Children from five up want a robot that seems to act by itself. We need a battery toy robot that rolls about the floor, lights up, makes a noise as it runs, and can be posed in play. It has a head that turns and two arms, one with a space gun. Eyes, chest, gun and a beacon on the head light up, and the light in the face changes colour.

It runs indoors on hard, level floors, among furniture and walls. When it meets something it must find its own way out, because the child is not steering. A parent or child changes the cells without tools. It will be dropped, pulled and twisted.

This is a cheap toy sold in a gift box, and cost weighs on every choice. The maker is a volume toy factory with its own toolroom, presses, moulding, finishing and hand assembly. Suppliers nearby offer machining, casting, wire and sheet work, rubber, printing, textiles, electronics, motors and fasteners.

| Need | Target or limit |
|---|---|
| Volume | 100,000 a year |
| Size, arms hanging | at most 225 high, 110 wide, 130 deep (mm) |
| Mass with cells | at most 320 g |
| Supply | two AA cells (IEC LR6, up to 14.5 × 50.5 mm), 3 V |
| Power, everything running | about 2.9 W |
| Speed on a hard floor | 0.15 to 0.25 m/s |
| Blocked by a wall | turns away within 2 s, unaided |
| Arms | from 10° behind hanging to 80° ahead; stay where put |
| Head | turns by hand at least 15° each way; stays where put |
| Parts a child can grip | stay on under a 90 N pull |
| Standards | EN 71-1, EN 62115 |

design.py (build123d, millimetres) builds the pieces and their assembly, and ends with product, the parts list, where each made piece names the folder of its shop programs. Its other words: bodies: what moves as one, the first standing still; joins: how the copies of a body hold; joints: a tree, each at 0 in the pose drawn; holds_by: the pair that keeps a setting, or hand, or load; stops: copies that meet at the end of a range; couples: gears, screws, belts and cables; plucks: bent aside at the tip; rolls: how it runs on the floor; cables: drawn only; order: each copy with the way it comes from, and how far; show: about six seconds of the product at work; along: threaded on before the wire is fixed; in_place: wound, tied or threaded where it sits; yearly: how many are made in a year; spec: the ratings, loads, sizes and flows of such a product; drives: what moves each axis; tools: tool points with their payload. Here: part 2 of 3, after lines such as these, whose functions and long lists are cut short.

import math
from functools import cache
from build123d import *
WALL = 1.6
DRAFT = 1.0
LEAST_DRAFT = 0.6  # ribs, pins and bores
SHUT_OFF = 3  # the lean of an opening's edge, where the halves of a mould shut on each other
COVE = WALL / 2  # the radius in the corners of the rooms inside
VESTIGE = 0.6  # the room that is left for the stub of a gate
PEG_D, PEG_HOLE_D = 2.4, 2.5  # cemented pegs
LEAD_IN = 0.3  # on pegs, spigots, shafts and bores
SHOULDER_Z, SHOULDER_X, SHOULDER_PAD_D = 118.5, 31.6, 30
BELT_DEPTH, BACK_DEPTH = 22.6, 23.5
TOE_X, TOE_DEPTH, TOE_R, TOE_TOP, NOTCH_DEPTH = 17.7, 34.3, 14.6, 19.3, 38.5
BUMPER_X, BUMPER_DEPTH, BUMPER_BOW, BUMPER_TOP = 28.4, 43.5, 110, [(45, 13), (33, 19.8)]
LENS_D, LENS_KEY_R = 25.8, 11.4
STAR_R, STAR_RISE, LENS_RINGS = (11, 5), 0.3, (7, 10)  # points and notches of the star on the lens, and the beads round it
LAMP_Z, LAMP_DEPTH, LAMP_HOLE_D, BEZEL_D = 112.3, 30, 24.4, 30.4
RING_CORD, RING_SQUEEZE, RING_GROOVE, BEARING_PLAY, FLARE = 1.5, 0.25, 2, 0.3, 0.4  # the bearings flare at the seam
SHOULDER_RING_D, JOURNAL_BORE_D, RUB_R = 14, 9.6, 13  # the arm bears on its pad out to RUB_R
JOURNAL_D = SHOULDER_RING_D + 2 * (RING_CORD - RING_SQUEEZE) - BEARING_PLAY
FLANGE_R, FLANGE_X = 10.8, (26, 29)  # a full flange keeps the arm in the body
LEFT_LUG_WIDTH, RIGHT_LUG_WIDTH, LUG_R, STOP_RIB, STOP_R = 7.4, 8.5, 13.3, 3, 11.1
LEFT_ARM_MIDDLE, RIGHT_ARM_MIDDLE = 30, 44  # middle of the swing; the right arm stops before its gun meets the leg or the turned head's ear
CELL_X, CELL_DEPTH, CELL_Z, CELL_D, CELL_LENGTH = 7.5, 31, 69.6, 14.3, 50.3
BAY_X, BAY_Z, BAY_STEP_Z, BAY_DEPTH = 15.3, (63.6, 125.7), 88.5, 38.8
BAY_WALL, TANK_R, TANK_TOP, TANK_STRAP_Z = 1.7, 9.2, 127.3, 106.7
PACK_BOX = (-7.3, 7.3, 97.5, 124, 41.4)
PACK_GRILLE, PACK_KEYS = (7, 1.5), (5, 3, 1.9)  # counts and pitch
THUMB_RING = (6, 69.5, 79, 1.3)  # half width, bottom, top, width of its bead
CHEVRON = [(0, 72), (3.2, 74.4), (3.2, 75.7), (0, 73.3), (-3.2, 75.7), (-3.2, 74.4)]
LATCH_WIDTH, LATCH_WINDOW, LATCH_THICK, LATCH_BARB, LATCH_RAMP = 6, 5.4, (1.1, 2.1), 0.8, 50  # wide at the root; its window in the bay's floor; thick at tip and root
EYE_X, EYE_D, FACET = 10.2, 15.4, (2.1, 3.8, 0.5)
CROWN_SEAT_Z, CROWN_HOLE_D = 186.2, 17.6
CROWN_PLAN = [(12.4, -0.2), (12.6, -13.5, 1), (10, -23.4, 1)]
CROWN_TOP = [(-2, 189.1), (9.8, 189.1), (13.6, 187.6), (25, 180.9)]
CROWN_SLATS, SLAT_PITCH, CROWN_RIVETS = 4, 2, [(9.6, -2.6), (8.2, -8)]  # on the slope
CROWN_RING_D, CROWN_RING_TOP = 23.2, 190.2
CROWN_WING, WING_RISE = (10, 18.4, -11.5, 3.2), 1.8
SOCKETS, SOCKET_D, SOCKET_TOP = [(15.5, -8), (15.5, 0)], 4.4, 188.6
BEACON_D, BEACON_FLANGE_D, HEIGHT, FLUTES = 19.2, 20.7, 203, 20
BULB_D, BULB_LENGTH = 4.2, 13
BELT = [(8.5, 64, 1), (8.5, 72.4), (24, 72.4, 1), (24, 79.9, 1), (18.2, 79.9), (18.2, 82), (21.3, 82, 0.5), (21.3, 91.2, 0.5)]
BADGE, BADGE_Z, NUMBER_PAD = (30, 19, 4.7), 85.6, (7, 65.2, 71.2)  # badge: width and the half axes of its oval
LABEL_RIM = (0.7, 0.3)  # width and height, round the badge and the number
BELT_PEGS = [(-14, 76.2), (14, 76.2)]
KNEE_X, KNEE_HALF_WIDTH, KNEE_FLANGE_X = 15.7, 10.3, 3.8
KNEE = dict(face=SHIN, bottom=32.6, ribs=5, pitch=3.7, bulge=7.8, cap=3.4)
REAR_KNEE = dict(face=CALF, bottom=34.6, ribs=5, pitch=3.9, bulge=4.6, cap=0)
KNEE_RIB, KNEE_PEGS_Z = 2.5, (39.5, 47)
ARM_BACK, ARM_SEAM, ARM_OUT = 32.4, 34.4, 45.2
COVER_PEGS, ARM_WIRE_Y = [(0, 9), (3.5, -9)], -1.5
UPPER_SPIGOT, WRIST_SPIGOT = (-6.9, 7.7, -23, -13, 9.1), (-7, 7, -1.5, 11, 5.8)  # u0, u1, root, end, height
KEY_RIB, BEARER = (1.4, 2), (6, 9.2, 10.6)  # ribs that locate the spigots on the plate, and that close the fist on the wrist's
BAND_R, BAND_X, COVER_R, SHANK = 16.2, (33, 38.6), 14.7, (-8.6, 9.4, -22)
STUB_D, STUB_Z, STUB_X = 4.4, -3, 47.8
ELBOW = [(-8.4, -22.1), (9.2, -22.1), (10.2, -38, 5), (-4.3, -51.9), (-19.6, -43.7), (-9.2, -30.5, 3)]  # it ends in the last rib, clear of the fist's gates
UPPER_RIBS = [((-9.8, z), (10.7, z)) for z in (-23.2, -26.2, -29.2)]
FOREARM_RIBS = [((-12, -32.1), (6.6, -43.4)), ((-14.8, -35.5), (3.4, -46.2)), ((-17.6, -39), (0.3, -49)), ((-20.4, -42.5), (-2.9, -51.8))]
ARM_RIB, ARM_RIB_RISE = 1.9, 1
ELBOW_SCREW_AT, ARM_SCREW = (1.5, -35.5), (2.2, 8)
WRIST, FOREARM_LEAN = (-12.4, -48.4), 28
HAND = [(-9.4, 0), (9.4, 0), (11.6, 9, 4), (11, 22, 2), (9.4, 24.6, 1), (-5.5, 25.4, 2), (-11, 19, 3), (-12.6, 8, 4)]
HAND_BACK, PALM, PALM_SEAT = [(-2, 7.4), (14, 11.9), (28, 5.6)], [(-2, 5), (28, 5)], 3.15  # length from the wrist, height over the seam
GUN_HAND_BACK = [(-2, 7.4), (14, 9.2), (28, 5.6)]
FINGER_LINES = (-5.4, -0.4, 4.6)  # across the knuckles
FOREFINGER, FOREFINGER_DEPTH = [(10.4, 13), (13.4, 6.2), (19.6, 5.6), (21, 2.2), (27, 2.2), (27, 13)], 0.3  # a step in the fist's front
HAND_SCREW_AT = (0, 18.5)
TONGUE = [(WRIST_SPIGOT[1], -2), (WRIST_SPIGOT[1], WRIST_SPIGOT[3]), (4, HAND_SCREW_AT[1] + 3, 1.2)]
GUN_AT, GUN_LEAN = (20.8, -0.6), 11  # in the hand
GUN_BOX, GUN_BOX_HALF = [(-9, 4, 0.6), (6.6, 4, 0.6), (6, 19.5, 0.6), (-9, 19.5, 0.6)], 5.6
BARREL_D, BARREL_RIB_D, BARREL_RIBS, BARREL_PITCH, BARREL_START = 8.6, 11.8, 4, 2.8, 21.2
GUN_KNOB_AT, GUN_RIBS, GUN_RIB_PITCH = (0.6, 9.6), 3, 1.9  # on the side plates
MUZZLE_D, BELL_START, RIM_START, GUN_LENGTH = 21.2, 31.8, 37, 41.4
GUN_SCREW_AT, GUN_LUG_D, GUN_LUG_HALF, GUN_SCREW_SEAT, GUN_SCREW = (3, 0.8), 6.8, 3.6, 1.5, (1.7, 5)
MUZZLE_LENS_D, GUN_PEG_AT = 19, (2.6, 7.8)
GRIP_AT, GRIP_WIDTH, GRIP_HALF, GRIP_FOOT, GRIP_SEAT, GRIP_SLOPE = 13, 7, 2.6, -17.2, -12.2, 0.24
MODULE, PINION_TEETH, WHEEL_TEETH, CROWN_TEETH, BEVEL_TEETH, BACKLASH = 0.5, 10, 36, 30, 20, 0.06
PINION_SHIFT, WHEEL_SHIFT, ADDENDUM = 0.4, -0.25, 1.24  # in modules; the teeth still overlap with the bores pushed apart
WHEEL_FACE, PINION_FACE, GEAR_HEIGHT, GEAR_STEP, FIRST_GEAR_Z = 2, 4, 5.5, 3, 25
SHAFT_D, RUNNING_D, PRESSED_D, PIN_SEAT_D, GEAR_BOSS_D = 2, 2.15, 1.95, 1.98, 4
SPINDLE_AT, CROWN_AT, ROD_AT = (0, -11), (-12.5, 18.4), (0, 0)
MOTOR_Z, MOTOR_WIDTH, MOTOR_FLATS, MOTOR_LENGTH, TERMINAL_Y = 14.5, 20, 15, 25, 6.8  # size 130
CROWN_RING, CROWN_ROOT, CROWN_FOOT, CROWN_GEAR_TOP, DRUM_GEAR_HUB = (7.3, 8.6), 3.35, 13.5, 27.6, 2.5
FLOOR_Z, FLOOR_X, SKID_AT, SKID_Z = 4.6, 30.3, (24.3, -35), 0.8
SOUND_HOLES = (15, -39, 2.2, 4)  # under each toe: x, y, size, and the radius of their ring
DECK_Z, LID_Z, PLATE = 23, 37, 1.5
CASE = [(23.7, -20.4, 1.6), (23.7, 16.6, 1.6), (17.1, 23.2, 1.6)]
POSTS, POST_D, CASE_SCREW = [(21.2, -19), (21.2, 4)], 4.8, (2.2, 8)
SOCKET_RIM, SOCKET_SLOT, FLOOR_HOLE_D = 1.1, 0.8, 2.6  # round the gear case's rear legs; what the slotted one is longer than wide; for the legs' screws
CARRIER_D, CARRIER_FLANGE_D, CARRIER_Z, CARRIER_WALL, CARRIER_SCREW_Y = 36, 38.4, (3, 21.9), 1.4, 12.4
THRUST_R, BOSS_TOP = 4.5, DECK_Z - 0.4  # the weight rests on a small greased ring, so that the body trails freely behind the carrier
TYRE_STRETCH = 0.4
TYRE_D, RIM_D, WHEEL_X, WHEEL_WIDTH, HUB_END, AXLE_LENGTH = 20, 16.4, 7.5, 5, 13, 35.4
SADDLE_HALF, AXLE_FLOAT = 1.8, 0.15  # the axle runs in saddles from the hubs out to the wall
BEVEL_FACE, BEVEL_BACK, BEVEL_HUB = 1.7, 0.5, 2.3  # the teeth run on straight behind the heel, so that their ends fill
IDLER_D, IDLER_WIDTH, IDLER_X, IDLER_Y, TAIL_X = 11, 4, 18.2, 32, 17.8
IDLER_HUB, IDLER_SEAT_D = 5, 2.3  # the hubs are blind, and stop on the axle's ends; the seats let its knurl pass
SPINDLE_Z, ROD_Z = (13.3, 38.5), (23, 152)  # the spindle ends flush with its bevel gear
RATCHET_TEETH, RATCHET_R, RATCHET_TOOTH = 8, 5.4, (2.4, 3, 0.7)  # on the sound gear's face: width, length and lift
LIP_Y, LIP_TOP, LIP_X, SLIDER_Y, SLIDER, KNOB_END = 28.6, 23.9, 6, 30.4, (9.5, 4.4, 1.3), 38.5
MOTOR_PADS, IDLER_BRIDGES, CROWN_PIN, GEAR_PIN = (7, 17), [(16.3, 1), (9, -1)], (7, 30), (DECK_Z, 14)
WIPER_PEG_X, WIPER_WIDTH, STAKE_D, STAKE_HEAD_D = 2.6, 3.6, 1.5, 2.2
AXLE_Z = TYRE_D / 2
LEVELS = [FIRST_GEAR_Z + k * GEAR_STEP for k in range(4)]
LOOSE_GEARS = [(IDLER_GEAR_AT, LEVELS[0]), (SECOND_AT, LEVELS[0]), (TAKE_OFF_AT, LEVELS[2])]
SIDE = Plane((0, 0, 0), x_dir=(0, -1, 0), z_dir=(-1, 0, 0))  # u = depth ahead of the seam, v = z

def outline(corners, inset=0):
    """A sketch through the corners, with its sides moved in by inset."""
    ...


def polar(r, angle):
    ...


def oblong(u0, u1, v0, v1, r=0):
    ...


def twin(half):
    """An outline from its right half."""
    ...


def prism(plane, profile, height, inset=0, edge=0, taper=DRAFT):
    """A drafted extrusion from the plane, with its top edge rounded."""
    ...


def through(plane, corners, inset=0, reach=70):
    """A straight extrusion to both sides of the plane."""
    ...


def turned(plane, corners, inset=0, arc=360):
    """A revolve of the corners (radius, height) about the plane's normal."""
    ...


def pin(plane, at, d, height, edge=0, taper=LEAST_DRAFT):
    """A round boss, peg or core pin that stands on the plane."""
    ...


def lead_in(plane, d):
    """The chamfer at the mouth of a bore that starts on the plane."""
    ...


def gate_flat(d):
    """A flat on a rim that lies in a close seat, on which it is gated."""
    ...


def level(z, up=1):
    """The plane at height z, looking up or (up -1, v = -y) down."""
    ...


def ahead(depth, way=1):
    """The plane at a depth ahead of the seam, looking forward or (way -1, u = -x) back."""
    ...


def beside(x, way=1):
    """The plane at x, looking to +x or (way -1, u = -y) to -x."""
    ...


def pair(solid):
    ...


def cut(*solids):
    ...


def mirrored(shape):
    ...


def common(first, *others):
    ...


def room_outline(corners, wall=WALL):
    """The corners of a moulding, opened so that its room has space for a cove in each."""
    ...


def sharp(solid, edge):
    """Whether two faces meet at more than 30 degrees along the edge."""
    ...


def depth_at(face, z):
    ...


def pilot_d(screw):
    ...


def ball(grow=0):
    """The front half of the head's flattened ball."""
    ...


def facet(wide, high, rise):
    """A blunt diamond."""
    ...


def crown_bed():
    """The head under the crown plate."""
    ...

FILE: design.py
def make_crown_plate():
    """The helmet's plate, with a ring for the beacon, a grille, four rivets and the sockets of two rockets."""
    (d0, z0), (d1, z1) = CROWN_TOP[2:]
    slope = Plane((0, -d0, z0), x_dir=(1, 0, 0), z_dir=(0, z1 - z0, d1 - d0))
    with BuildPart() as part:
        add(prism(level(176), twin(CROWN_PLAN), 15, -0.15))
        add(through(SIDE, [(-2, 170), *CROWN_TOP, (25, 170)]), mode=Mode.INTERSECT)
        for k in range(CROWN_SLATS):
            add(prism(slope.offset(-0.3), oblong(-6.8 + 0.4 * k, 6.8 - 0.4 * k, -2.1 - SLAT_PITCH * k, -0.5 - SLAT_PITCH * k), 0.9, edge=0.2, taper=22))
        for at in CROWN_RIVETS:
            add(pair(turned(slope.shift_origin(slope.from_local_coords(at)), [(0, -0.3), (1.3, -0.3), (0.4, 0.55), (0, 0.55)])))
        add(pair(common(prism(level(178), oblong(*CROWN_WING, 0.8), CROWN_TOP[0][1] - 178.4), Rot(0, 0, 90) * ball(WING_RISE))))
        for at in SOCKETS:
            add(pair(pin(level(181), at, SOCKET_D + 0.2, SOCKET_TOP - 181, edge=0.4, taper=DRAFT)))
        add(pin(level(CROWN_SEAT_Z + 0.03), (0, 0), CROWN_RING_D, CROWN_RING_TOP - CROWN_SEAT_Z, edge=0.8, taper=DRAFT))
        cut(crown_bed())
        add(pair(pin(level(186.6, -1), SOCKETS[1], PEG_D, 4, LEAD_IN)))
        for at in SOCKETS:
            cut(*pair(pin(level(SOCKET_TOP, -1), (at[0], -at[1]), 2.2, 1.9)))
        flange, r = BEACON_FLANGE_D / 2 + 0.1, BEACON_D / 2 + 0.1
        cut(turned(level(CROWN_SEAT_Z), [(0, -3), (flange, -3), (flange, 1.3), (r, 1.3), (r, 6), (0, 6)]))
    return part.part


def make_beacon():
    """An amber dome, fluted inside."""
    r, high, foot = BEACON_D / 2, HEIGHT - CROWN_SEAT_Z, 2.6

    def dome(inset):
        with BuildPart() as solid:
            with BuildSketch(Plane.XZ):
                with BuildLine():
                    Polyline((0, high - inset), (0, 0), (r - inset + 0.03, 0), (r - inset, foot))
                    Spline((r - inset, foot), (0.86 * r - inset * 0.95, 10.4 - inset * 0.3), (0.5 * r - inset * 0.65, 15.2 - inset * 0.75), (0, high - inset), tangents=[(-0.02, 1), (-1, 0)])
                make_face()
            revolve(axis=Axis.Z)
        return solid.part

    with BuildPart() as part:
        add(dome(0))
        add(pin(Plane.XY, (0, 0), BEACON_FLANGE_D, 1.2, taper=0))
        cut(gate_flat(BEACON_FLANGE_D))
        cut(dome(1.3))
        flute = common(prism(level(11, -1), [(r - 2.9, 0), (r, -1.5), (r, 1.5)], 8.5, taper=2), dome(0.7))
        with PolarLocations(0, FLUTES):
            add(flute)
    return part.part


# ---- Trim
def make_reflector():
    """The chest lamp's silvered dish, with its bezel, the lens seat and a socket for the bulb."""
    r, hole, bulb = BEZEL_D / 2, LAMP_HOLE_D / 2 - 0.1, BULB_D / 2 + 0.05
    with BuildPart() as part:
        with BuildSketch(Plane.XZ):
            with BuildLine():
                Polyline((10.3, 0.8), (LENS_D / 2 + 0.05, 0.8), (LENS_D / 2 + 0.08, 2.1))
                ThreePointArc((LENS_D / 2 + 0.08, 2.1), (r - 1.1, 2.7), (r - 0.03, 1.5))
                Polyline((r - 0.03, 1.5), (r, 0), (hole, 0), (hole - 0.03, -1.8), (11.1, -1.8))
                ThreePointArc((11.1, -1.8), (8, -5.7), (bulb + 1.4, -7.9))
                Polyline((bulb + 1.4, -7.9), (bulb + 1.35, -10.5), (bulb, -10.5), (bulb + 0.06, -5), (bulb + 1.2, -5), (bulb + 1.3, -6.4))
                ThreePointArc((bulb + 1.3, -6.4), (7.6, -3.9), (10.3, 0.8))
            make_face()
        revolve(axis=Axis.Z)
        cut(pin(level(0.8, -1), (0, -LENS_KEY_R), 1.5, 1.4))
    return part.part


def make_chest_lens():
    """A disc with a faceted star and two beads, cemented in the bezel."""
    star, face, (high, wide, rise) = outline([polar(STAR_R[k % 2], math.pi / 2 - k * math.pi / 5) for k in range(10)]), 1.3, [0.7 * size for size in FACET]
    spots = [(wide * (i + j % 2 / 2), high * j / 2) for i in range(-4, 4) for j in range(-12, 13)]
    spots = [(u, v) for u, v in spots if all(star.face().is_inside((u + a, v + b)) for a, b in ((wide / 2, 0), (-wide / 2, 0), (0, high / 2), (0, -high / 2)))]
    diamond = facet(wide, high, rise)
    with BuildPart() as part:
        add(pin(Plane.XY, (0, 0), LENS_D, face, edge=0.4))
        cut(gate_flat(LENS_D))
        add([turned(level(face), [(r - 0.5, 0), (r + 0.5, 0), (r + 0.15, 0.2), (r - 0.15, 0.2)]) for r in LENS_RINGS])
        add(prism(level(face), star, STAR_RISE, taper=0))
        with Locations(level(face + STAR_RISE)), Locations(*spots):
            add(diamond)
        add(pin(level(0, -1), (0, -LENS_KEY_R), 1.3, 1.2))
    return part.part


def badge(inset=0):
    """The oval with clipped ends on the belt."""
    with BuildSketch() as sketch:
        with Locations((0, BADGE_Z)):
            Ellipse(BADGE[1] - inset, BADGE[2] - inset)
            RectangleRounded(BADGE[0] - 2 * inset, 12, 1, mode=Mode.INTERSECT)
        fillet(sketch.vertices(), 1.5 - inset)
    return sketch.sketch


def make_belt_plate():
    bed, number, (rim, sunk) = ahead(BELT_DEPTH), oblong(-NUMBER_PAD[0], *NUMBER_PAD, 0.8), LABEL_RIM
    with BuildPart() as part:
        add(prism(bed, twin(BELT), WALL, taper=0))
        add(prism(bed, twin([(BELT[4][0], BELT[4][1] + 0.1), *BELT[5:]]), WALL + 1.1, taper=0))
        add(prism(ahead(BELT_DEPTH + WALL + 1.1), badge(), 0.7, taper=0))
        add(prism(ahead(BELT_DEPTH + WALL), number, 1.2, edge=0.3, taper=5))
        cut(prism(ahead(BELT_DEPTH + WALL + 1.8, -1), badge(rim), sunk, taper=0), prism(ahead(BELT_DEPTH + WALL + 1.2, -1), number, sunk, rim + 0.1, taper=0))
        cut(prism(bed, oblong(-19.5, 19.5, 83.5, 89.7, 0.8), 1.1, taper=5), prism(bed, oblong(-5.6, 5.6, 66.4, 70, 0.6), 1.1, taper=5))
        add([pin(ahead(BELT_DEPTH, -1), at, PEG_D, 3, LEAD_IN) for at in BELT_PEGS])
    return part.part


def knee_bulge(knee, z, half_width, bulge):
    """An elliptic column that leans with the leg's face."""
    with BuildPart() as part:
        with BuildSketch(level(z[0] - 1)):
            with Locations((KNEE_X, -depth_at(knee["face"], z[0] - 1))):
                Ellipse(half_width, bulge)
        lean = depth_at(knee["face"], 0) - depth_at(knee["face"], 1)
        extrude(amount=(z[1] - z[0] + 2) * math.hypot(1, lean), dir=(0, lean, 1))
    return part.part


def leg_face(knee):
    """The leaning plane on which a knee cover lies."""
    (d0, z0), (d1, z1) = knee["face"]
    return Plane((0, -d0 - 0.03, z0), x_dir=(1, 0, 0), z_dir=(0, z0 - z1, d0 - d1))


def behind(face, gap=0):
    return through(SIDE, [(0, 20), (depth_at(face, 20) + gap, 20), (depth_at(face, 65) + gap, 65), (0, 65)])


def knee_cover(knee):
    """A ribbed shell with a flange toward the other leg, and two pegs."""
    low, pitch, bulge = knee["bottom"], knee["pitch"], knee["bulge"]
    top = low + pitch * (knee["ribs"] - 1) + KNEE_RIB

    def course(z0, z1, half_width, out, edge=0):
        start = depth_at(knee["face"], z1) - 0.5
        with BuildPart() as one:
            add(common(knee_bulge(knee, (z0, z1), half_width, out), prism(ahead(start), oblong(0, 30, z0, z1), 14)))
            if edge:
                fillet([e for e in one.edges() if e.length > 2.2 * half_width and e.geom_type != GeomType.LINE], edge)
        return one.part

    with BuildPart() as part:
        add(course(low + 0.3, top - 0.3, KNEE_HALF_WIDTH - 1.2, bulge - 1.3))
        for k in range(knee["ribs"]):
            add(course(low + k * pitch, low + k * pitch + KNEE_RIB, KNEE_HALF_WIDTH, bulge, 0.6))
        if knee["cap"]:
            add(course(top - 1, top + knee["cap"] + 1.2, KNEE_HALF_WIDTH - 2.2, bulge - 1.8, 0.5))
        add(common(prism(ahead(15), oblong(KNEE_FLANGE_X - 0.2, KNEE_X, low + 0.25, top + knee["cap"] / 2 - 0.25), 20), behind(knee["face"], 1.3)))
        cut(behind(knee["face"], 0.03))
        cut(course(low + 1.7, top - 1.7 + knee["cap"], KNEE_HALF_WIDTH - 3.6, bulge - 3.1))
        for z in KNEE_PEGS_Z:
            root = depth_at(knee["face"], z) + bulge - 2.6
            add(pin(ahead(root, -1), (-KNEE_X, z), PEG_D + 0.1, bulge - 0.7, LEAD_IN, taper=0.5))
    return part.part


def make_left_knee_cover():
    return knee_cover(KNEE)


def make_right_knee_cover():
    return mirrored(knee_cover(KNEE))


def make_right_calf_cover():
    return knee_cover(REAR_KNEE)


def make_left_calf_cover():
    return mirrored(knee_cover(REAR_KNEE))


# ---- Battery door
@cache
def pack_form(inset=0):
    """Two air tanks over the cells, with a box between them."""
    r, low = TANK_R - inset, BAY_STEP_Z + 0.2 - 2 * inset
    with BuildPart() as part:
        for x in (-CELL_X, CELL_X):
            add(turned(Plane((x, -CELL_DEPTH, 0), x_dir=(-1, 0, 0), z_dir=(0, 0, 1)),
                       [(0, low + 0.6), (r, low + 0.6), (r, TANK_TOP - inset - 0.5, 4.2 - inset), (0, TANK_TOP - inset)], arc=180))
        add(prism(ahead(CELL_DEPTH), oblong(-CELL_X, CELL_X, BAY_STEP_Z + 1 - 2 * inset, TANK_TOP - 0.3 - inset), 5 - inset))
        add(prism(ahead(CELL_DEPTH), oblong(*PACK_BOX[:4]), PACK_BOX[4] - CELL_DEPTH - inset, inset, edge=0 if inset else 0.6))
    return part.part


def barb(way):
    """Depths of a barb's foot and crest. The lower one has a ramp that lets go at 4.5 N; the upper one is square, and comes free as the door swings."""
    foot = BACK_DEPTH - WALL + (0.1 if way < 0 else -0.1)
    return foot, foot - (LATCH_BARB / math.tan(math.radians(LATCH_RAMP)) if way < 0 else 0)


def latch_root(way):
    return BAY_DEPTH + 0.5 if way < 0 else CELL_DEPTH + 4.8


def latch_sides(z, way):
    """A latch and the notch in front of it narrow together toward the barb."""
    half = LATCH_WIDTH / 2 + (45 - latch_root(way)) * math.tan(math.radians(SHUT_OFF))
    return prism(ahead(45, -1), oblong(-half, half, z - 6, z + 6), 30, taper=SHUT_OFF)


def latch(z, way):
    """A spring arm from the door through the bay's floor; its barb points down (way -1) or up."""
    foot, crest = barb(way)
    root, tip = latch_root(way), crest - 2.2
    corners = [(root, 0.2), (foot, 0.2), (crest, LATCH_BARB), (crest - 0.3, LATCH_BARB), (tip, -0.3), (tip, -LATCH_THICK[0]), (root, -LATCH_THICK[1])]
    return common(through(SIDE, [(d, z + way * h) for d, h in corners]), latch_sides(z, way))


def latch_window(z, way):
    """A notch in the door's edge, in front of a barb."""
    foot, crest = barb(way)
    corners = [(crest, LATCH_BARB), (foot, 0), (45, -0.25), (45, 6), (crest, 6)]
    return common(through(SIDE, [(d, z + way * h) for d, h in corners]), latch_sides(z, way))


LATCHES = [(BAY_Z[0] + 0.05, -1), (BAY_Z[1] - 0.05, 1)]


def door_step():
    """The room under the door's flat panel, which the walls of the bay fill."""
    step = BAY_STEP_Z + 0.1
    return through(SIDE, [(20, 40), (BAY_DEPTH, 40), (BAY_DEPTH, step), (20, step + (BAY_DEPTH - 20) * math.tan(math.radians(SHUT_OFF)))])


def make_battery_door():
    outer, face = BAY_X + BAY_WALL - 0.2, BAY_DEPTH + WALL
    z0, z1, depth = PACK_BOX[2:]
    *keys, key_pitch = PACK_KEYS
    ring = oblong(-THUMB_RING[0], *THUMB_RING[:3], 3.6)
    with BuildPart() as part:
        add(pack_form())
        add(prism(ahead(CELL_DEPTH), oblong(-outer, outer, BAY_STEP_Z - 0.5, BAY_STEP_Z + 2.2), face - CELL_DEPTH))
        for x in (-CELL_X, CELL_X):  # strap and valves of the tanks
            tank = Plane((x, -CELL_DEPTH, 0), x_dir=(-1, 0, 0), z_dir=(0, 0, 1))
            add(turned(tank, [(r, TANK_STRAP_Z + z) for r, z in ((0, -1.4), (TANK_R - 0.3, -1.2), (TANK_R + 0.6, -0.9), (TANK_R + 0.6, 0.9), (TANK_R - 0.3, 1.2), (0, 1.4))], arc=180))
            add(turned(tank, [(0, TANK_TOP - 1), (4.8, TANK_TOP - 1), (4.6, TANK_TOP + 0.8), (2.4, TANK_TOP + 1.2), (2.2, TANK_TOP + 2.4), (0, TANK_TOP + 2.7)], arc=180))
        cut(pack_form(WALL), door_step())
        add(prism(ahead(BAY_DEPTH), oblong(-outer, outer, BAY_Z[0] - 0.6, BAY_STEP_Z + 0.6), WALL, taper=0))
        with GridLocations(PACK_GRILLE[1], 0, PACK_GRILLE[0], 1):
            add(prism(ahead(depth), oblong(-0.45, 0.45, z1 - 10.5, z1 - 1.5), 0.5, taper=10))
        add(prism(ahead(depth), oblong(-4.4, 4.4, z0 + 7.5, z1 - 12), 1.2, taper=25))
        with Locations(ahead(depth).shift_origin((0, -depth, z0 + 4.1))), GridLocations(key_pitch, key_pitch, *keys):
            add(prism(Plane.XY, oblong(-0.55, 0.55, -0.55, 0.55), 0.4, taper=10))
        add(prism(ahead(face), ring, 0.7, taper=10))
        cut(prism(ahead(face), ring, 1, THUMB_RING[3], taper=0))
        add(prism(ahead(face), CHEVRON, 0.4, taper=10))
        add([latch(*at) for at in LATCHES])
        cut(*[latch_window(*at) for at in LATCHES])
    return part.part


# ---- Arms. The left one is drawn; the right one is its mirror image, but for its lugs and its fist.
def shoulder_outline(r, inset=0):
    """The round shoulder with its shank; with an inset, the room inside, which is open toward the elbow."""
    y0, y1, low = SHANK
    with BuildSketch() as sketch:
        Circle(r - inset)
        add(outline(oblong(y0, y1, low - 2 * inset, 0), inset))
        fillet([v for v in sketch.vertices() if low + 3 < v.Y < -1], 2 + inset)
    return sketch.sketch


def arm_rib(ends, start, height, corner):
    """One rib round the elbow, from the plane start."""
    (y0, z0), (y1, z1) = ends
    way = start.z_dir.X
    plane = Plane((start.origin.X, (y0 + y1) / 2, (z0 + z1) / 2), x_dir=(0, y1 - y0, z1 - z0), z_dir=(way, 0, 0))
    half = math.hypot(y1 - y0, z1 - z0) / 2
    with BuildPart() as part:
        add(prism(Plane.XY, oblong(-half, half, -ARM_RIB / 2, ARM_RIB / 2), height))
        fillet(part.faces().sort_by(Axis.Z)[-1].edges().sort_by(SortBy.LENGTH)[:2], corner)
        fillet([e for e in part.edges() if e.center().Z > 0.01 and sharp(part.part, e)], 0.55)
    return plane * part.part


def hand_plane(side=1):
    a = math.radians(FOREARM_LEAN)
    return Plane((side * ARM_SEAM, *WRIST), x_dir=(0, -side * math.cos(a), side * math.sin(a)), z_dir=(side, 0, 0))


def spigot(plane, size, play=0):
    """Its sides and its end lean, as do the openings that it enters: the moulds of both shut there."""
    return prism(plane, oblong(*size[:4]), size[4] + play, -play, taper=SHUT_OFF)


def spigot_room(plane, size):
    u0, u1, root, end, height = size
    return prism(plane, oblong(u0 + WALL, u1 - WALL, root - 2, end + 1), height - WALL, taper=SHUT_OFF)


def spigot_keys(plane, size):
    """Two ribs on the arm's plate, close inside a spigot's walls."""
    (u0, u1, root, end, _), (wide, high), inside = size, KEY_RIB, WALL + 0.05
    return [prism(plane, oblong(u, u + wide, root - 3, end), high, taper=SHUT_OFF) for u in (u0 + inside, u1 - inside - wide)]


def spigots():
    return [(beside(ARM_SEAM), UPPER_SPIGOT), (hand_plane(), WRIST_SPIGOT)]


def flange_face(r):
    """The x of the flange's outer face at radius r; it leans, for the draft of the side cores."""
    return FLANGE_X[1] - (r - SHOULDER_RING_D / 2) * math.tan(math.radians(DRAFT))


def journal(middle, lug_width):
    """The rubbing disc, the journal with its ring groove, and the flange with two lugs that end the swing."""
    rub, groove, root, r = SHOULDER_X + 0.15, FLANGE_X[1] + RING_GROOVE, SHOULDER_RING_D / 2, JOURNAL_D / 2
    face = Plane((FLANGE_X[1], 0, 0), x_dir=(0, math.cos(math.radians(middle)), math.sin(math.radians(middle))), z_dir=(-1, 0, 0))
    thick = FLANGE_X[1] - FLANGE_X[0]
    with BuildPart() as part:
        add([pin(face, (0, 0), 2 * FLANGE_R, thick, edge=0.5), prism(face, oblong(-lug_width / 2, lug_width / 2, -LUG_R, LUG_R, 1), thick, taper=LEAST_DRAFT)])
        cut(turned(beside(0), [(root, FLANGE_X[1]), (20, flange_face(20)), (20, groove), (root, groove)]))
        add(turned(beside(0), [(0, FLANGE_X[1]), (root, FLANGE_X[1]), (root, groove - 0.1), (r, groove), (r, rub), (RUB_R, rub + 0.08), (RUB_R + 1.5, ARM_BACK), (0, ARM_BACK)]))
    return part.part


def journal_bore():
    """It passes the gun's lead with its plug."""
    return pin(beside(FLANGE_X[0]), (0, 0), JOURNAL_BORE_D, 9, taper=-LEAST_DRAFT)

def arm_plate(middle, lug_width):
    """The gilt inner side of the arm, with the shoulder band, the journal, and a tongue for the hand."""
    back, seam = beside(ARM_BACK), beside(ARM_SEAM)
    with BuildPart() as part:
        add(prism(back, shoulder_outline(COVER_R + 0.4), ARM_SEAM - ARM_BACK, taper=0))
        add(prism(back, [(ELBOW[0][0], -20), (ELBOW[1][0], -20), *ELBOW[2:]], ARM_SEAM - ARM_BACK, taper=0))
        add(prism(hand_plane().offset(ARM_BACK - ARM_SEAM), twin(TONGUE), ARM_SEAM - ARM_BACK, taper=0))
        add([arm_rib(ends, beside(ARM_SEAM, -1), ARM_SEAM - ARM_BACK + 0.8, 1) for ends in UPPER_RIBS + FOREARM_RIBS])
        band = turned(beside(BAND_X[0]), [(COVER_R + 0.1, 0), (BAND_R, 0), (BAND_R - 0.1, BAND_X[1] - BAND_X[0], 0.4), (COVER_R + 0.2, BAND_X[1] - BAND_X[0])])
        add(band - prism(beside(BAND_X[0]), oblong(SHANK[0] - 0.9, SHANK[1] + 0.9, -30, 0), 8, taper=-DRAFT))
        add(journal(middle, lug_width))
        add([key for at in spigots() for key in spigot_keys(*at)])
        add([pin(seam, at, PEG_D, 3, LEAD_IN) for at in COVER_PEGS])
        cut(journal_bore())
        cut(prism(beside(ARM_SEAM, -1), oblong(-1.8, 1.8, COVER_R - WALL - 0.2, COVER_R - 0.05), VESTIGE))  # under the upper arm's gate
        cut(pin(back, ELBOW_SCREW_AT, ARM_SCREW[0] + 0.2, 3, taper=0), pin(beside(30), ELBOW_SCREW_AT, 4.8, ARM_BACK + 0.5 - 30, taper=0))
        cut(pin(hand_plane().offset(-3), HAND_SCREW_AT, ARM_SCREW[0] + 0.2, 4, taper=0))
    return part.part


def upper_arm_room(inset=WALL):
    return prism(beside(ARM_SEAM), shoulder_outline(COVER_R, inset), ARM_OUT - ARM_SEAM - inset, taper=SHUT_OFF)


@cache
def upper_arm():
    seam, high = beside(ARM_SEAM), ARM_OUT - ARM_SEAM
    with BuildPart() as part:
        add(prism(seam, shoulder_outline(COVER_R), high, edge=1.6))
        cut(upper_arm_room())
        cut(prism(beside(ARM_OUT, -1), [(-3.6, STUB_Z - 3), (3.6, STUB_Z - 3), (3.6, STUB_Z + 6.5, 3.4), (-3.6, STUB_Z + 6.5, 3.4)], 0.5, taper=10))
        add(pin(beside(ARM_OUT - 0.5), (0, STUB_Z), STUB_D, STUB_X - ARM_OUT + 0.5, edge=0.6, taper=DRAFT))
        cut(pin(beside(ARM_OUT - WALL), (0, STUB_Z), 1.8, 2.6))
        for y, z in COVER_PEGS:
            add(pin(beside(ARM_OUT - WALL, -1), (-y, z), 4.8, high - WALL))
            cut(pin(seam, (y, z), PEG_HOLE_D, high - WALL))
    return part.part


def elbow_notches():
    """The ways through both spigots, in which the gun's wires lie."""
    return [spigot_room(*at) for at in spigots()]


@cache
def elbow():
    seam, high = beside(ARM_SEAM), ARM_OUT - ARM_SEAM - 0.3
    y, z = ELBOW_SCREW_AT
    with BuildPart() as part:
        add(prism(seam, ELBOW, high, edge=1.8))
        add([arm_rib(ends, seam, high + ARM_RIB_RISE, 3.2) for ends in UPPER_RIBS + FOREARM_RIBS])
        add([spigot(*at) for at in spigots()])
        cut(prism(seam, ELBOW, high - WALL, WALL))
        add(pin(beside(ARM_SEAM + high - WALL, -1), (-y, z), 4.7, high - WALL))
        cut(pin(seam, ELBOW_SCREW_AT, pilot_d(ARM_SCREW) + 0.05, high - WALL, taper=0.5))
        cut(*elbow_notches())
    return part.part


def fist(face, inset=0):
    """Half of the fist, up to the face (length from the wrist, height)."""
    with BuildPart() as part:
        add(prism(Plane.XY, room_outline(HAND) if inset == WALL else HAND, 14, inset, taper=2))
        add(through(Plane.YZ, [(face[0][0], -5), *face, (face[-1][0], -5)], inset), mode=Mode.INTERSECT)
        if inset in (0, WALL):
            fillet([e for e in part.edges() if min(v.Z for v in e.vertices()) > 1 and sharp(part.part, e)], COVE if inset else 0.9)
    return part.part


def grip_notch():
    return gun_in_hand() * prism(Plane.XY, oblong(-16, -9, GRIP_AT - GRIP_WIDTH / 2 - 0.1, GRIP_AT + GRIP_WIDTH / 2 + 0.1), GRIP_HALF + 0.1, taper=0)


def gun_in_hand():
    return Pos(*GUN_AT) * Rot(0, 0, -GUN_LEAN)


def hand_openings(holds_gun):
    return [spigot(Plane.XY, WRIST_SPIGOT, 0.05), *[grip_notch()] * holds_gun]


def palm_openings(holds_gun):
    tongue = prism(Plane.XY, oblong(-TONGUE[0][0] - 0.1, TONGUE[0][0] + 0.1, -1, 3), ARM_SEAM - ARM_BACK + 0.05, taper=0)
    return [tongue, pin(Plane.XY, HAND_SCREW_AT, ARM_SCREW[0] + 0.2, PALM_SEAT, taper=0), *[grip_notch()] * holds_gun]


def bearer(face, height):
    """A rib across half of the fist, which reaches down to that height over the seam."""
    half, v0, v1 = BEARER
    return common(prism(level(12, -1), oblong(-half, half, -v1, -v0), 12 - height, taper=LEAST_DRAFT), fist(face, WALL / 2))


def hand_back(holds_gun):
    face = GUN_HAND_BACK if holds_gun else HAND_BACK
    (v0, h0), (v1, h1) = face[1:]
    boss = depth_at([(h0, v0), (h1, v1)], HAND_SCREW_AT[1]) - 1.3
    knuckles = Plane((0, v0, h0), x_dir=(1, 0, 0), z_dir=(0, h0 - h1, v1 - v0))
    with BuildPart() as part:
        add(fist(face))
        cut(fist(face, WALL))
        add(common(pin(level(12, -1), (HAND_SCREW_AT[0], -HAND_SCREW_AT[1]), 4.7, 12), fist(face, WALL / 2)))
        add(bearer(face, WRIST_SPIGOT[4] + 0.05))
        cut(pin(Plane.XY, HAND_SCREW_AT, pilot_d(ARM_SCREW) + 0.05, boss - 1, taper=0.5), *hand_openings(holds_gun))
        for u in FINGER_LINES:
            cut(prism(knuckles.offset(-0.4), oblong(u - 0.2, u + 0.2, 2.5, 16), 0.6, taper=-35))
        if not holds_gun:
            cut(prism(beside(8), FOREFINGER, 5, taper=0) - prism(Plane.XY, HAND, 14, FOREFINGER_DEPTH, taper=2))
    return part.part


def palm(holds_gun):
    """The palm, drawn as the other hand's, which is its mirror image."""
    tongue = ARM_SEAM - ARM_BACK
    with BuildPart() as part:
        add(fist(PALM))
        cut(fist(PALM, WALL))
        add(bearer(PALM, tongue + 0.05))
        add(pin(level(PALM[0][1] - 0.5, -1), (HAND_SCREW_AT[0], -HAND_SCREW_AT[1]), 7, PALM[0][1] - 0.5 - tongue, taper=0))
        cut(pin(level(PALM_SEAT), HAND_SCREW_AT, 4.7, 3, taper=0), *palm_openings(holds_gun))
    return part.part


def make_left_arm_plate():
    return arm_plate(LEFT_ARM_MIDDLE, LEFT_LUG_WIDTH)


def make_right_arm_plate():
    return mirrored(arm_plate(RIGHT_ARM_MIDDLE, RIGHT_LUG_WIDTH))


def make_left_upper_arm():
    return upper_arm()


def make_right_upper_arm():
    return mirrored(upper_arm())


def make_left_elbow():
    return elbow()


def make_right_elbow():
    return mirrored(elbow())


def make_left_hand():
    return hand_back(False)


def make_right_hand():
    return mirrored(hand_back(True))


def make_left_palm():
    return mirrored(palm(False))


def make_right_palm():
    return palm(True)


# ---- Gun
BARREL_AXIS = Plane((0, 0, 0), x_dir=(-1, 0, 0), z_dir=(0, 1, 0))


def gun_room():
    bore, bulb, lens, r = BARREL_D / 2 - WALL, BULB_D / 2 + 0.05, MUZZLE_LENS_D / 2 + 0.05, MUZZLE_D / 2 - WALL - 0.3
    with BuildPart() as part:
        add(prism(Plane.XY, GUN_BOX, GUN_BOX_HALF - WALL, WALL))
        add(turned(BARREL_AXIS, [(0, 16), (bore, 16.5), (bore, BELL_START - 4), (bulb, BELL_START - 3.4), (bulb, BELL_START + 1.4), (6.4, BELL_START + 3.3, 4), (r, RIM_START),
                                 (r, GUN_LENGTH - 2.9), (lens, GUN_LENGTH - 2.75), (lens, GUN_LENGTH - 1.45), (r, GUN_LENGTH - 1.3), (r, GUN_LENGTH + 2), (0, GUN_LENGTH + 2)], arc=180))
        add(prism(Plane.XY, oblong(-MUZZLE_D, MUZZLE_D, 0, GUN_LENGTH + 1), MUZZLE_D, taper=SHUT_OFF), mode=Mode.INTERSECT)  # it ends aslant, outside the muzzle
        add(prism(Plane.XY, oblong(-19, -5, GRIP_AT - GRIP_WIDTH / 2 + 1.3, GRIP_AT + GRIP_WIDTH / 2 - 1.3), GRIP_HALF - 1.2, taper=0))  # way for the wires
    return part.part


def gun_pilot():
    return pin(Plane.XY, GUN_SCREW_AT, pilot_d(GUN_SCREW) + 0.03, GUN_LUG_HALF, taper=0.5)


def gun_half(takes_head):
    """Half of the torch gun, cemented along its seam; one half takes the screw's head and the peg, the other the thread and the peg's hole."""
    r, rib, muzzle = BARREL_D / 2, BARREL_RIB_D / 2, MUZZLE_D / 2
    ribs = [p for k in range(BARREL_RIBS) for at in [BARREL_START + k * BARREL_PITCH] for p in ((r, at - 0.95), (rib, at - 0.7, 0.5), (rib, at + 0.7, 0.5), (r, at + 0.95))]
    low, high = GRIP_AT - GRIP_WIDTH / 2, GRIP_AT + GRIP_WIDTH / 2
    with BuildPart() as part:
        add(prism(Plane.XY, GUN_BOX, GUN_BOX_HALF, edge=0.4))
        add(prism(level(GUN_BOX_HALF - 1), oblong(GUN_BOX[0][0] + 0.3, 3.2, 4.6, 18.8, 0.5), 2.1, taper=3))  # side plate
        for k in range(GUN_RIBS):
            add(prism(level(GUN_BOX_HALF + 1.1), oblong(-7.6 + GUN_RIB_PITCH * k, -6.6 + GUN_RIB_PITCH * k, 5.6, 17.8), 0.5, taper=15))
        add(pin(level(GUN_BOX_HALF + 1.1), GUN_KNOB_AT, 3.6, 2.2, edge=0.5, taper=2))  # knob
        add(pin(Plane.XY, GUN_SCREW_AT, GUN_LUG_D, GUN_LUG_HALF, edge=0.4, taper=DRAFT))
        add(prism(Plane.XY, oblong(GUN_SCREW_AT[0] - 2.6, GUN_SCREW_AT[0] + 2.6, GUN_SCREW_AT[1], 5), GUN_LUG_HALF - 0.6))
        add(turned(BARREL_AXIS, [(0, 18), (r, 18), *ribs, (r, BELL_START - 0.6), (7.6, BELL_START + 1.2, 5), (muzzle - 0.7, RIM_START - 0.2), (muzzle, RIM_START),
                                 (muzzle, GUN_LENGTH - 0.2, 0.4), (0, GUN_LENGTH + 0.9)], arc=180))
        grip = [(0, high + 2.5), (0, high), (-WALL - 0.15, high), (-WALL - 0.15, high + 1.6)]  # a foot that the fist closes on
        sides = [[(GRIP_SEAT + h - GRIP_SLOPE * way * (at - GRIP_AT), GRIP_AT + way * (at - GRIP_AT)) for h, at in grip] for way in (1, -1)]
        add(prism(Plane.XY, [(-8, high + 2.5), *sides[0], (GRIP_FOOT, high + 1.6), (GRIP_FOOT + 2, low - 1.6), *sides[1][::-1], (-8, low - 2.5)], GRIP_HALF, taper=0))
        cut(gun_room())
        add(pin(level(GUN_BOX_HALF - WALL, -1), (GUN_PEG_AT[0], -GUN_PEG_AT[1]), 4.6, GUN_BOX_HALF - WALL))
        if takes_head:
            add(pin(level(0, -1), (GUN_PEG_AT[0], -GUN_PEG_AT[1]), PEG_D, 2.5, LEAD_IN))
            cut(pin(Plane.XY, GUN_SCREW_AT, GUN_SCREW[0] + 0.2, 5, taper=0), pin(level(GUN_SCREW_SEAT), GUN_SCREW_AT, 2 * GUN_SCREW[0] + 0.3, 3, taper=0))
        else:
            cut(pin(Plane.XY, GUN_PEG_AT, PEG_HOLE_D, 3.5), gun_pilot())
    return part.part


def make_gun_inner_half():
    return gun_half(True)


def make_gun_outer_half():
    return mirrored(gun_half(False))


def make_muzzle_lens():
    with BuildPart() as part:
        add(turned(Plane.XY, [(0, 0.6), (7.6, 0), (MUZZLE_LENS_D / 2, 0), (MUZZLE_LENS_D / 2, 1.2), (7.6, 1.2), (5, 1.9, 12), (0, 2)]))
        cut(gate_flat(MUZZLE_LENS_D))
    return part.part


# ---- Gears
PRESSURE = math.radians(20)


def half_tooth(count, shift, r):
    """Half the angle that an involute tooth covers at radius r."""
    pitch = MODULE * count / 2
    roll = math.acos(min(pitch * math.cos(PRESSURE) / r, 1))
    return (math.pi / 2 + 2 * shift * math.tan(PRESSURE)) / count - BACKLASH / (2 * pitch) + math.tan(PRESSURE) - PRESSURE - math.tan(roll) + roll


def toothed(count, flank):
    """A gear's outline from one flank: (radius, half angle) from the root to the tip, of which the last three lie on an arc."""
    with BuildSketch() as sketch:
        with BuildLine():
            for k in range(count):
                turn = 2 * math.pi * k / count
                for side in (-1, 1):
                    points = [polar(r, turn + side * a) for r, a in flank]
                    if len(points) > 3:
                        Line(*points[:2])
                    ThreePointArc(*points[-3:])
                (root, wide), (tip, narrow) = flank[0], flank[-1]
                Line(polar(tip, turn - narrow), polar(tip, turn + narrow))
                Line(polar(root, turn + wide), polar(root, turn + 2 * math.pi / count - wide))
        make_face()
    return sketch.sketch


@cache
def spur(count):
    shift = PINION_SHIFT if count == PINION_TEETH else WHEEL_SHIFT
    pitch = MODULE * count / 2
    root, base, tip = pitch - MODULE * (1.25 - shift), pitch * math.cos(PRESSURE), pitch + MODULE * min(1 + shift, ADDENDUM)
    return toothed(count, [(r, half_tooth(count, shift, r)) for r in (root, base, (2 * base + tip) / 3, tip)])


def compound_gear(bore):
    with BuildPart() as part:
        extrude(spur(WHEEL_TEETH), WHEEL_FACE)
        extrude(spur(PINION_TEETH), GEAR_HEIGHT)
        Hole(bore / 2)
        cut(lead_in(Plane.XY, bore))
    return part.part


def make_compound_gear():
    return compound_gear(RUNNING_D)


def make_spindle_gear():
    return compound_gear(PRESSED_D)


def make_sound_gear():
    """The idler, with ramps on its face that lift the reed and drop it, 86 times a second."""
    wide, long, lift = RATCHET_TOOTH
    ramp = prism(beside(RATCHET_R - wide / 2), [(-long / 2, WHEEL_FACE), (long / 2, WHEEL_FACE), (long / 2 - 0.1, WHEEL_FACE + lift)], wide, taper=0)
    with BuildPart() as part:
        extrude(spur(WHEEL_TEETH), WHEEL_FACE)
        add(pin(level(WHEEL_FACE), (0, 0), GEAR_BOSS_D + 0.4, GEAR_HEIGHT - WHEEL_FACE))
        with PolarLocations(0, RATCHET_TEETH, RATCHET_PHASE):
            add(ramp)
        Hole(RUNNING_D / 2)
        cut(lead_in(Plane.XY, RUNNING_D))
    return part.part


def make_drum_gear():
    top = LID_Z - LEVELS[3] - 0.15
    with BuildPart() as part:
        extrude(spur(WHEEL_TEETH), WHEEL_FACE)
        add(pin(level(WHEEL_FACE), (0, 0), GEAR_BOSS_D, top - WHEEL_FACE, taper=0))
        add(pin(level(0, -1), (0, 0), GEAR_BOSS_D, DRUM_GEAR_HUB))
        Hole(PRESSED_D / 2)
        cut(lead_in(level(top, -1), PRESSED_D))
    return part.part


def make_motor_pinion():
    with BuildPart() as part:
        extrude(spur(PINION_TEETH), PINION_FACE)
        Hole(PRESSED_D / 2)
        cut(lead_in(Plane.XY, PRESSED_D))
    return part.part


def make_crown_gear():
    """A face gear whose teeth hang down over the motor's pinion, with a pinion of its own above the deck."""
    root, tip, ratio = CROWN_ROOT, 2.25, CROWN_TEETH / PINION_TEETH  # heights over the motor's axis

    def tooth_section(r):
        rolling = r / ratio
        slope = math.tan(math.acos(MODULE * PINION_TEETH / 2 * math.cos(PRESSURE) / rolling))
        half = math.pi * r / CROWN_TEETH - rolling * half_tooth(PINION_TEETH, PINION_SHIFT, rolling) - BACKLASH
        low = max(tip, rolling - (half - 0.07) / slope)
        return beside(r) * outline(twin([(half + (low - rolling) * slope, MOTOR_Z + low), (half + (root + 0.05 - rolling) * slope, MOTOR_Z + root + 0.05)])).wire()

    with BuildPart() as part:
        add(pin(level(MOTOR_Z + root), (0, 0), 2 * CROWN_RING[1] + 0.3, 1.3, taper=0))
        add(pin(level(MOTOR_Z + root, -1), (0, 0), GEAR_BOSS_D + 0.2, MOTOR_Z + root - CROWN_FOOT))
        add(pin(level(MOTOR_Z + root + 1.3), (0, 0), 6.4, LEVELS[0] - 0.5 - MOTOR_Z - root - 1.3))
        extrude(level(LEVELS[0] - 0.5) * spur(PINION_TEETH), CROWN_GEAR_TOP - LEVELS[0] + 0.5)
        with PolarLocations(0, CROWN_TEETH, 180 / CROWN_TEETH):
            add(Solid.make_loft([tooth_section(r) for r in CROWN_RING], ruled=True))
        cut(pin(level(CROWN_GEAR_TOP, -1), (0, 0), RUNNING_D, CROWN_GEAR_TOP - CROWN_FOOT, taper=0), lead_in(level(CROWN_FOOT), RUNNING_D))
    return part.part


def make_bevel_gear():
    """A mitre gear with its apex at the origin. Its teeth are those of the spur gear on its back cone."""
    pitch, twin_count = MODULE * BEVEL_TEETH / 2, BEVEL_TEETH * math.sqrt(2)
    flank = []
    for over in (-1.3 * MODULE, -0.8 * MODULE, 0, 0.9 * MODULE):
        r, z = pitch + over / math.sqrt(2), pitch - over / math.sqrt(2)
        flank.append((r * pitch / z, (half_tooth(twin_count, 0, pitch * math.sqrt(2) + over) - 0.004) * math.sqrt(2)))
    flank[0] = (flank[0][0], flank[1][1])
    toe = pitch - BEVEL_FACE
    with BuildPart() as part:
        loft([level(toe) * toothed(BEVEL_TEETH, [(r * toe / pitch, a) for r, a in flank]).face(), level(pitch) * toothed(BEVEL_TEETH, flank).face()], ruled=True)
        extrude(level(pitch) * toothed(BEVEL_TEETH, flank), BEVEL_BACK)
        add(pin(level(toe), (0, 0), 2 * pitch + 0.5, BEVEL_FACE + BEVEL_BACK, taper=0), mode=Mode.INTERSECT)
        add(pin(level(pitch), (0, 0), GEAR_BOSS_D + 0.8, BEVEL_HUB))
        Hole(PRESSED_D / 2, 20)
        cut(lead_in(level(toe), PRESSED_D))
    return part.part


def meshed(turn, at, count, mate_at, mate_count):
    """The angle at which a gear's mate stands in mesh with it."""
    way = math.degrees(math.atan2(mate_at[1] - at[1], mate_at[0] - at[0]))
    return way + 180 + 180 / mate_count - (turn - way) * count / mate_count


# ---- Shafts; each is knurled where a gear or wheel is pressed on
def shaft(length):
    with BuildPart() as part:
        Cylinder(SHAFT_D / 2, length, align=(Align.CENTER, Align.CENTER, Align.MIN))
        chamfer(part.edges().filter_by(GeomType.CIRCLE), LEAD_IN)
    return part.part


def make_spindle():
    return shaft(SPINDLE_Z[1] - SPINDLE_Z[0])


def make_drive_axle():
    return shaft(AXLE_LENGTH)


def make_idler_axle():
    return shaft(2 * (IDLER_X + IDLER_WIDTH))


def make_drum_rod():
    return shaft(ROD_Z[1] - ROD_Z[0])


# ---- Wheel carrier
def axle_seats():
    return pin(beside(-CARRIER_D), (0, AXLE_Z), RUNNING_D, 2 * CARRIER_D, taper=0)


def saddles(plane, height):
    """The axle's two bearings, from the floor or the roof to its level."""
    return pair(prism(plane, oblong(HUB_END + AXLE_FLOAT - height * math.tan(math.radians(LEAST_DRAFT)), CARRIER_D / 2 - 0.8, -SADDLE_HALF, SADDLE_HALF), height, taper=LEAST_DRAFT))


def make_carrier():
    """The round tray that swivels in the floor plate, with slots for both wheels."""
    r, low, t = CARRIER_D / 2, CARRIER_Z[0], CARRIER_WALL
    chord = math.sqrt((TYRE_D / 2) ** 2 - (AXLE_Z - low - t) ** 2) + 0.6
    with BuildPart() as part:
        add(turned(Plane.XY, [(0, low), (r - 0.1, low, 1), (r, AXLE_Z - t), (CARRIER_FLANGE_D / 2, AXLE_Z - t), (CARRIER_FLANGE_D / 2, AXLE_Z), (r - t, AXLE_Z),
                              (r - t - 0.1, low + t), (0, low + t)]))
        add(saddles(level(low + t), AXLE_Z - low - t))
        for y in (-CARRIER_SCREW_Y, CARRIER_SCREW_Y):
            add(pin(level(low + t), (0, y), 6.9, AXLE_Z - low - t))
            cut(pin(level(low), (0, y), 4.8, AXLE_Z - PLATE - low), pin(level(low), (0, y), CASE_SCREW[0] + 0.2, AXLE_Z, taper=0))
        cut(*pair(prism(level(low), oblong(WHEEL_X - 0.4, WHEEL_X + WHEEL_WIDTH + 0.45, -chord, chord, 0.5), t, taper=0)), axle_seats())
    return part.part


def make_carrier_cover():
    r, top, t = CARRIER_D / 2, CARRIER_Z[1], CARRIER_WALL
    hub = AXLE_Z + MODULE * BEVEL_TEETH / 2 + BEVEL_HUB + 0.1
    with BuildPart() as part:
        add(turned(Plane.XY, [(0, hub), (2.3, hub), (2.4, top - t), (r - t - 0.2, top - t, 0.6), (r - t, AXLE_Z), (r, AXLE_Z), (r - 0.2, top, 1.6), (2.8, top),
                              (2.7, BOSS_TOP), (0, BOSS_TOP)]))
        add(saddles(level(top - t, -1), top - t - AXLE_Z))
        add(turned(Plane.XY, oblong(THRUST_R - 0.6, THRUST_R + 0.6, top, DECK_Z - 0.02)))
        for y in (-CARRIER_SCREW_Y, CARRIER_SCREW_Y):
            add(hanging(top - t, (0, y), POST_D + 0.1, top - t - AXLE_Z))
            cut(pin(level(AXLE_Z), (0, y), pilot_d(CASE_SCREW) + 0.05, top - t - AXLE_Z, taper=0.5))
        cut(axle_seats(), pin(level(hub), (0, 0), RUNNING_D, DECK_Z, taper=0))
    return part.part


def make_fast_wheel():
    r, hub = RIM_D / 2, HUB_END - WHEEL_X
    with BuildPart() as part:
        add(turned(Plane.XY, [(0, 0), (r + 0.04, 0), (r - 0.02, WHEEL_WIDTH - 0.3), (r - 0.3, WHEEL_WIDTH), (r - 1.3, WHEEL_WIDTH), (r - 1.4, PLATE), (2.4, PLATE), (2.25, hub), (0, hub)]))
        Hole(PRESSED_D / 2)
        cut(lead_in(Plane.XY, PRESSED_D))
    return part.part


def make_tyre():
    with BuildPart() as part:
        add(turned(Plane.XY, [((RIM_D - TYRE_STRETCH) / 2, 0.2), (TYRE_D / 2, 0.2, 0.6), (TYRE_D / 2, WHEEL_WIDTH - 0.2, 0.6), ((RIM_D - TYRE_STRETCH) / 2, WHEEL_WIDTH - 0.2)]))
    return part.part


def make_idler_wheel():
    r = IDLER_D / 2
    with BuildPart() as part:
        add(turned(Plane.XY, [(0, 0), (r, 0), (r - 0.04, IDLER_WIDTH, 0.6), (r - 1.3, IDLER_WIDTH), (r - 1.4, PLATE), (2.3, PLATE), (2.2, IDLER_HUB), (0, IDLER_HUB)]))
        cut(pin(Plane.XY, (0, 0), PRESSED_D, IDLER_WIDTH, taper=0), lead_in(Plane.XY, PRESSED_D))
    return part.part


# ---- Floor plate and gearbox
def posts():
    return [(side * x, y) for x, y in POSTS for side in (1, -1)]


def hanging(z, at, d, length, edge=0, taper=LEAST_DRAFT):
    """A boss or core pin that points down from z."""
    return pin(level(z, -1), (at[0], -at[1]), d, length, edge, taper)


def leg_socket(z, at, d, slot):
    """The rim or the hollow of a socket for a leg of the gear case: round, or drawn out along x by slot."""
    with BuildSketch() as sketch:
        with Locations(at):
            if slot:
                SlotCenterToCenter(slot, d)
            else:
                Circle(d / 2)
    return prism(level(z), sketch.sketch, 1, taper=0)


def make_floor_plate():
    """It slides between the rails of the shells, and carries the motor, the gearbox, the idlers and two skids."""
    top, toe, motor_y = FLOOR_Z + WALL, FLOOR_X - TOE_X, CROWN_AT[1]
    short, axle_z = IDLER_Y - IDLER_D / 2 - 0.8, IDLER_D / 2  # the plate ends short of the idlers, which go on from the sides
    with BuildPart() as part:
        with BuildSketch(level(FLOOR_Z)):
            add(outline(twin([(TOE_X, -NOTCH_DEPTH + 2), (FLOOR_X, -TOE_DEPTH), (FLOOR_X, short, 2), (TAIL_X, short), (TAIL_X, BUMPER_DEPTH - 3.6, 1), (6, BUMPER_DEPTH - 2)])))
            with Locations((TOE_X, -TOE_DEPTH), (-TOE_X, -TOE_DEPTH)):
                Circle(toe - 0.01)
        extrude(amount=WALL)
        add(pin(level(top), SPINDLE_AT, CARRIER_D + 3.6, 2, taper=0))  # guide ring of the carrier
        cut(pin(level(FLOOR_Z), SPINDLE_AT, CARRIER_D + 0.8, 5, taper=0))
        add(pair(hanging(FLOOR_Z, SKID_AT, 7, FLOOR_Z - SKID_Z, edge=2, taper=5)))
        cut(*pair(hanging(top, SKID_AT, 4.2, top - SKID_Z - WALL, edge=0.6, taper=5)))
        add(pin(level(top), CROWN_AT, GEAR_BOSS_D + 0.8, CROWN_FOOT - 0.05 - top))
        cut(hanging(CROWN_FOOT, CROWN_AT, PIN_SEAT_D, CROWN_FOOT - CROWN_PIN[0], taper=0))
        for x0, x1, high, half, seat in ((-1.45, -0.05, MOTOR_Z, 5.5, 6.1), (MOTOR_LENGTH + 0.1, MOTOR_LENGTH + 1.6, MOTOR_Z - 2, 6.5, 10.1)):  # cradle of the motor
            add(prism(level(top), oblong(x0, x1, motor_y - half, motor_y + half), high - top, taper=LEAST_DRAFT))
            cut(pin(beside(x0 - 1), (motor_y, MOTOR_Z), seat, 4, taper=0))
        for x in MOTOR_PADS:
            add(prism(level(top), oblong(x - 0.7, x + 0.7, motor_y - 6, motor_y + 6), MOTOR_Z - MOTOR_FLATS / 2 - top, taper=0))
        # The gear case is located by its rear legs: in a round socket beside the crown gear, and a slotted one. Its front legs stand on the flat.
        for at, slot in zip(posts()[2:], (SOCKET_SLOT, 0)):
            add(leg_socket(top, at, POST_D + 2 * SOCKET_RIM, slot))
            cut(leg_socket(top, at, POST_D, slot))
        cut(*[pin(level(FLOOR_Z), at, FLOOR_HOLE_D, WALL, taper=0) for at in posts()])
        for x, way in IDLER_BRIDGES:  # the idlers' axle passes under the outer bridges and over the inner ones
            add(pair(prism(level(axle_z, way), oblong(x - 1.5, x + 1.5, way * IDLER_Y - 2.6, way * IDLER_Y + 2.6), 2.6, taper=0)))
        cut(*idler_slot())
        x, y, d, ring = SOUND_HOLES
        with Locations(level(top)), Locations((x, y), (-x, y)):
            Hole(d / 2)
            with PolarLocations(ring, 6):
                Hole(d / 2)
    return part.part


def idler_slot():
    """The idlers' axle lies in a slot that is open above or below, by turns."""
    half, axle_z = IDLER_SEAT_D / 2, IDLER_D / 2
    (outer, _), (inner, _) = IDLER_BRIDGES
    below = prism(level(axle_z, -1), oblong(outer - 1.5, TAIL_X + 1, -IDLER_Y - half, -IDLER_Y + half), 3, taper=0)
    above = prism(level(axle_z), oblong(-outer + 1.5, outer - 1.5, IDLER_Y - half, IDLER_Y + half), 3, taper=0)
    gaps = [prism(level(axle_z, -1), oblong(a, b, -IDLER_Y - half, -IDLER_Y + half), 3, taper=0) for a, b in ((-inner + 1.5, inner - 1.5), (inner + 1.5, outer - 1.5), (-outer + 1.5, -inner - 1.5))]
    return [pin(beside(-TAIL_X - 1), (IDLER_Y, axle_z), IDLER_SEAT_D, 2 * TAIL_X + 2, taper=0), *pair(below), above, *gaps]


def rooted(z, way, at, d, height, taper):
    """A boss that stands (way 1) or hangs from z, with a cove round its root."""
    r, top = d / 2, d / 2 - height * math.tan(math.radians(taper))
    return turned(level(z, way).shift_origin((*at, z)), [(0, -0.5), (r + 1, -0.5), (r + 1, 0), (r, 0, COVE), (top, height), (0, height)])


def make_gear_case():
    """The deck and walls of the gearbox, on four legs; its rear lip backs the switch plate against a finger's push."""
    deck, foot = DECK_Z + PLATE, FLOOR_Z + WALL
    plan = twin([(CASE[0][0], POSTS[0][1] - POST_D / 2 - 0.3, 1.6), *CASE[1:]])
    with BuildPart() as part:
        add(prism(level(DECK_Z), plan, PLATE, taper=0))
        add(prism(level(deck), twin(CASE), LID_Z - deck, taper=LEAST_DRAFT))
        with BuildPart(mode=Mode.SUBTRACT) as room:
            add(prism(level(deck), room_outline(twin(CASE), PLATE), LID_Z - deck, PLATE, taper=-LEAST_DRAFT))
            fillet(room.faces().sort_by(Axis.Z)[0].edges(), COVE)
        cut(prism(level(LEVELS[1] - 1), oblong(-7, 7, -25, -15), 12, taper=-DRAFT))  # room for the spindle's wheel
        for at in posts():
            add(common(rooted(DECK_Z, -1, at, POST_D + 0.2, DECK_Z - foot, 0.5), through(Plane.XY, plan)))
            cut(pin(level(foot), at, pilot_d(CASE_SCREW) + 0.05, DECK_Z - foot, taper=0.5))
        for at in posts()[2:]:
            add(pin(level(deck), at, POST_D, LID_Z - deck))
            cut(hanging(LID_Z, at, pilot_d(CASE_SCREW) + 0.05, LID_Z - deck, taper=0.5))
        for at, z, bore in [*[(*g, PIN_SEAT_D) for g in LOOSE_GEARS], (SPINDLE_AT, LEVELS[1], RUNNING_D)]:
            boss = (at, GEAR_BOSS_D + 0.1, z - 0.05 - deck)
            add(rooted(deck, 1, *boss, 0.5) if z > LEVELS[0] else pin(level(deck), *boss, taper=0.5))
            cut(hanging(z, at, bore, z - DECK_Z, taper=0))
        for at in [ROD_AT, *[at for at, _ in LOOSE_GEARS]]:  # the rod and the pins stand on these
            add(hanging(DECK_Z, at, GEAR_BOSS_D + 0.6, 0.9, taper=0))
        cut(hanging(deck, ROD_AT, RUNNING_D, deck - ROD_Z[0], taper=0), hanging(LID_Z, CROWN_AT, 7.2, LID_Z - DECK_Z))
        for x in MOTOR_PADS:
            add(prism(level(DECK_Z, -1), oblong(x - 0.7, x + 0.7, -CROWN_AT[1] - 4, -CROWN_AT[1] + 5), DECK_Z - MOTOR_Z - MOTOR_FLATS / 2, taper=0))
        add(prism(level(LIP_TOP, -1), oblong(-LIP_X, LIP_X, -LIP_Y + PLATE + 0.2, -CASE[2][1] + 0.5), 1.4, taper=0))
    return part.part


def stake(z, at, through_strip, head, staked):
    """A peg that hangs from z through a strip: as moulded, or with its head formed."""
    peg = hanging(z, at, STAKE_D, through_strip + head * (1 if staked else (STAKE_HEAD_D / STAKE_D) ** 2), taper=0)
    return [peg, *[hanging(z - through_strip, at, STAKE_HEAD_D, head, taper=0)] * staked]
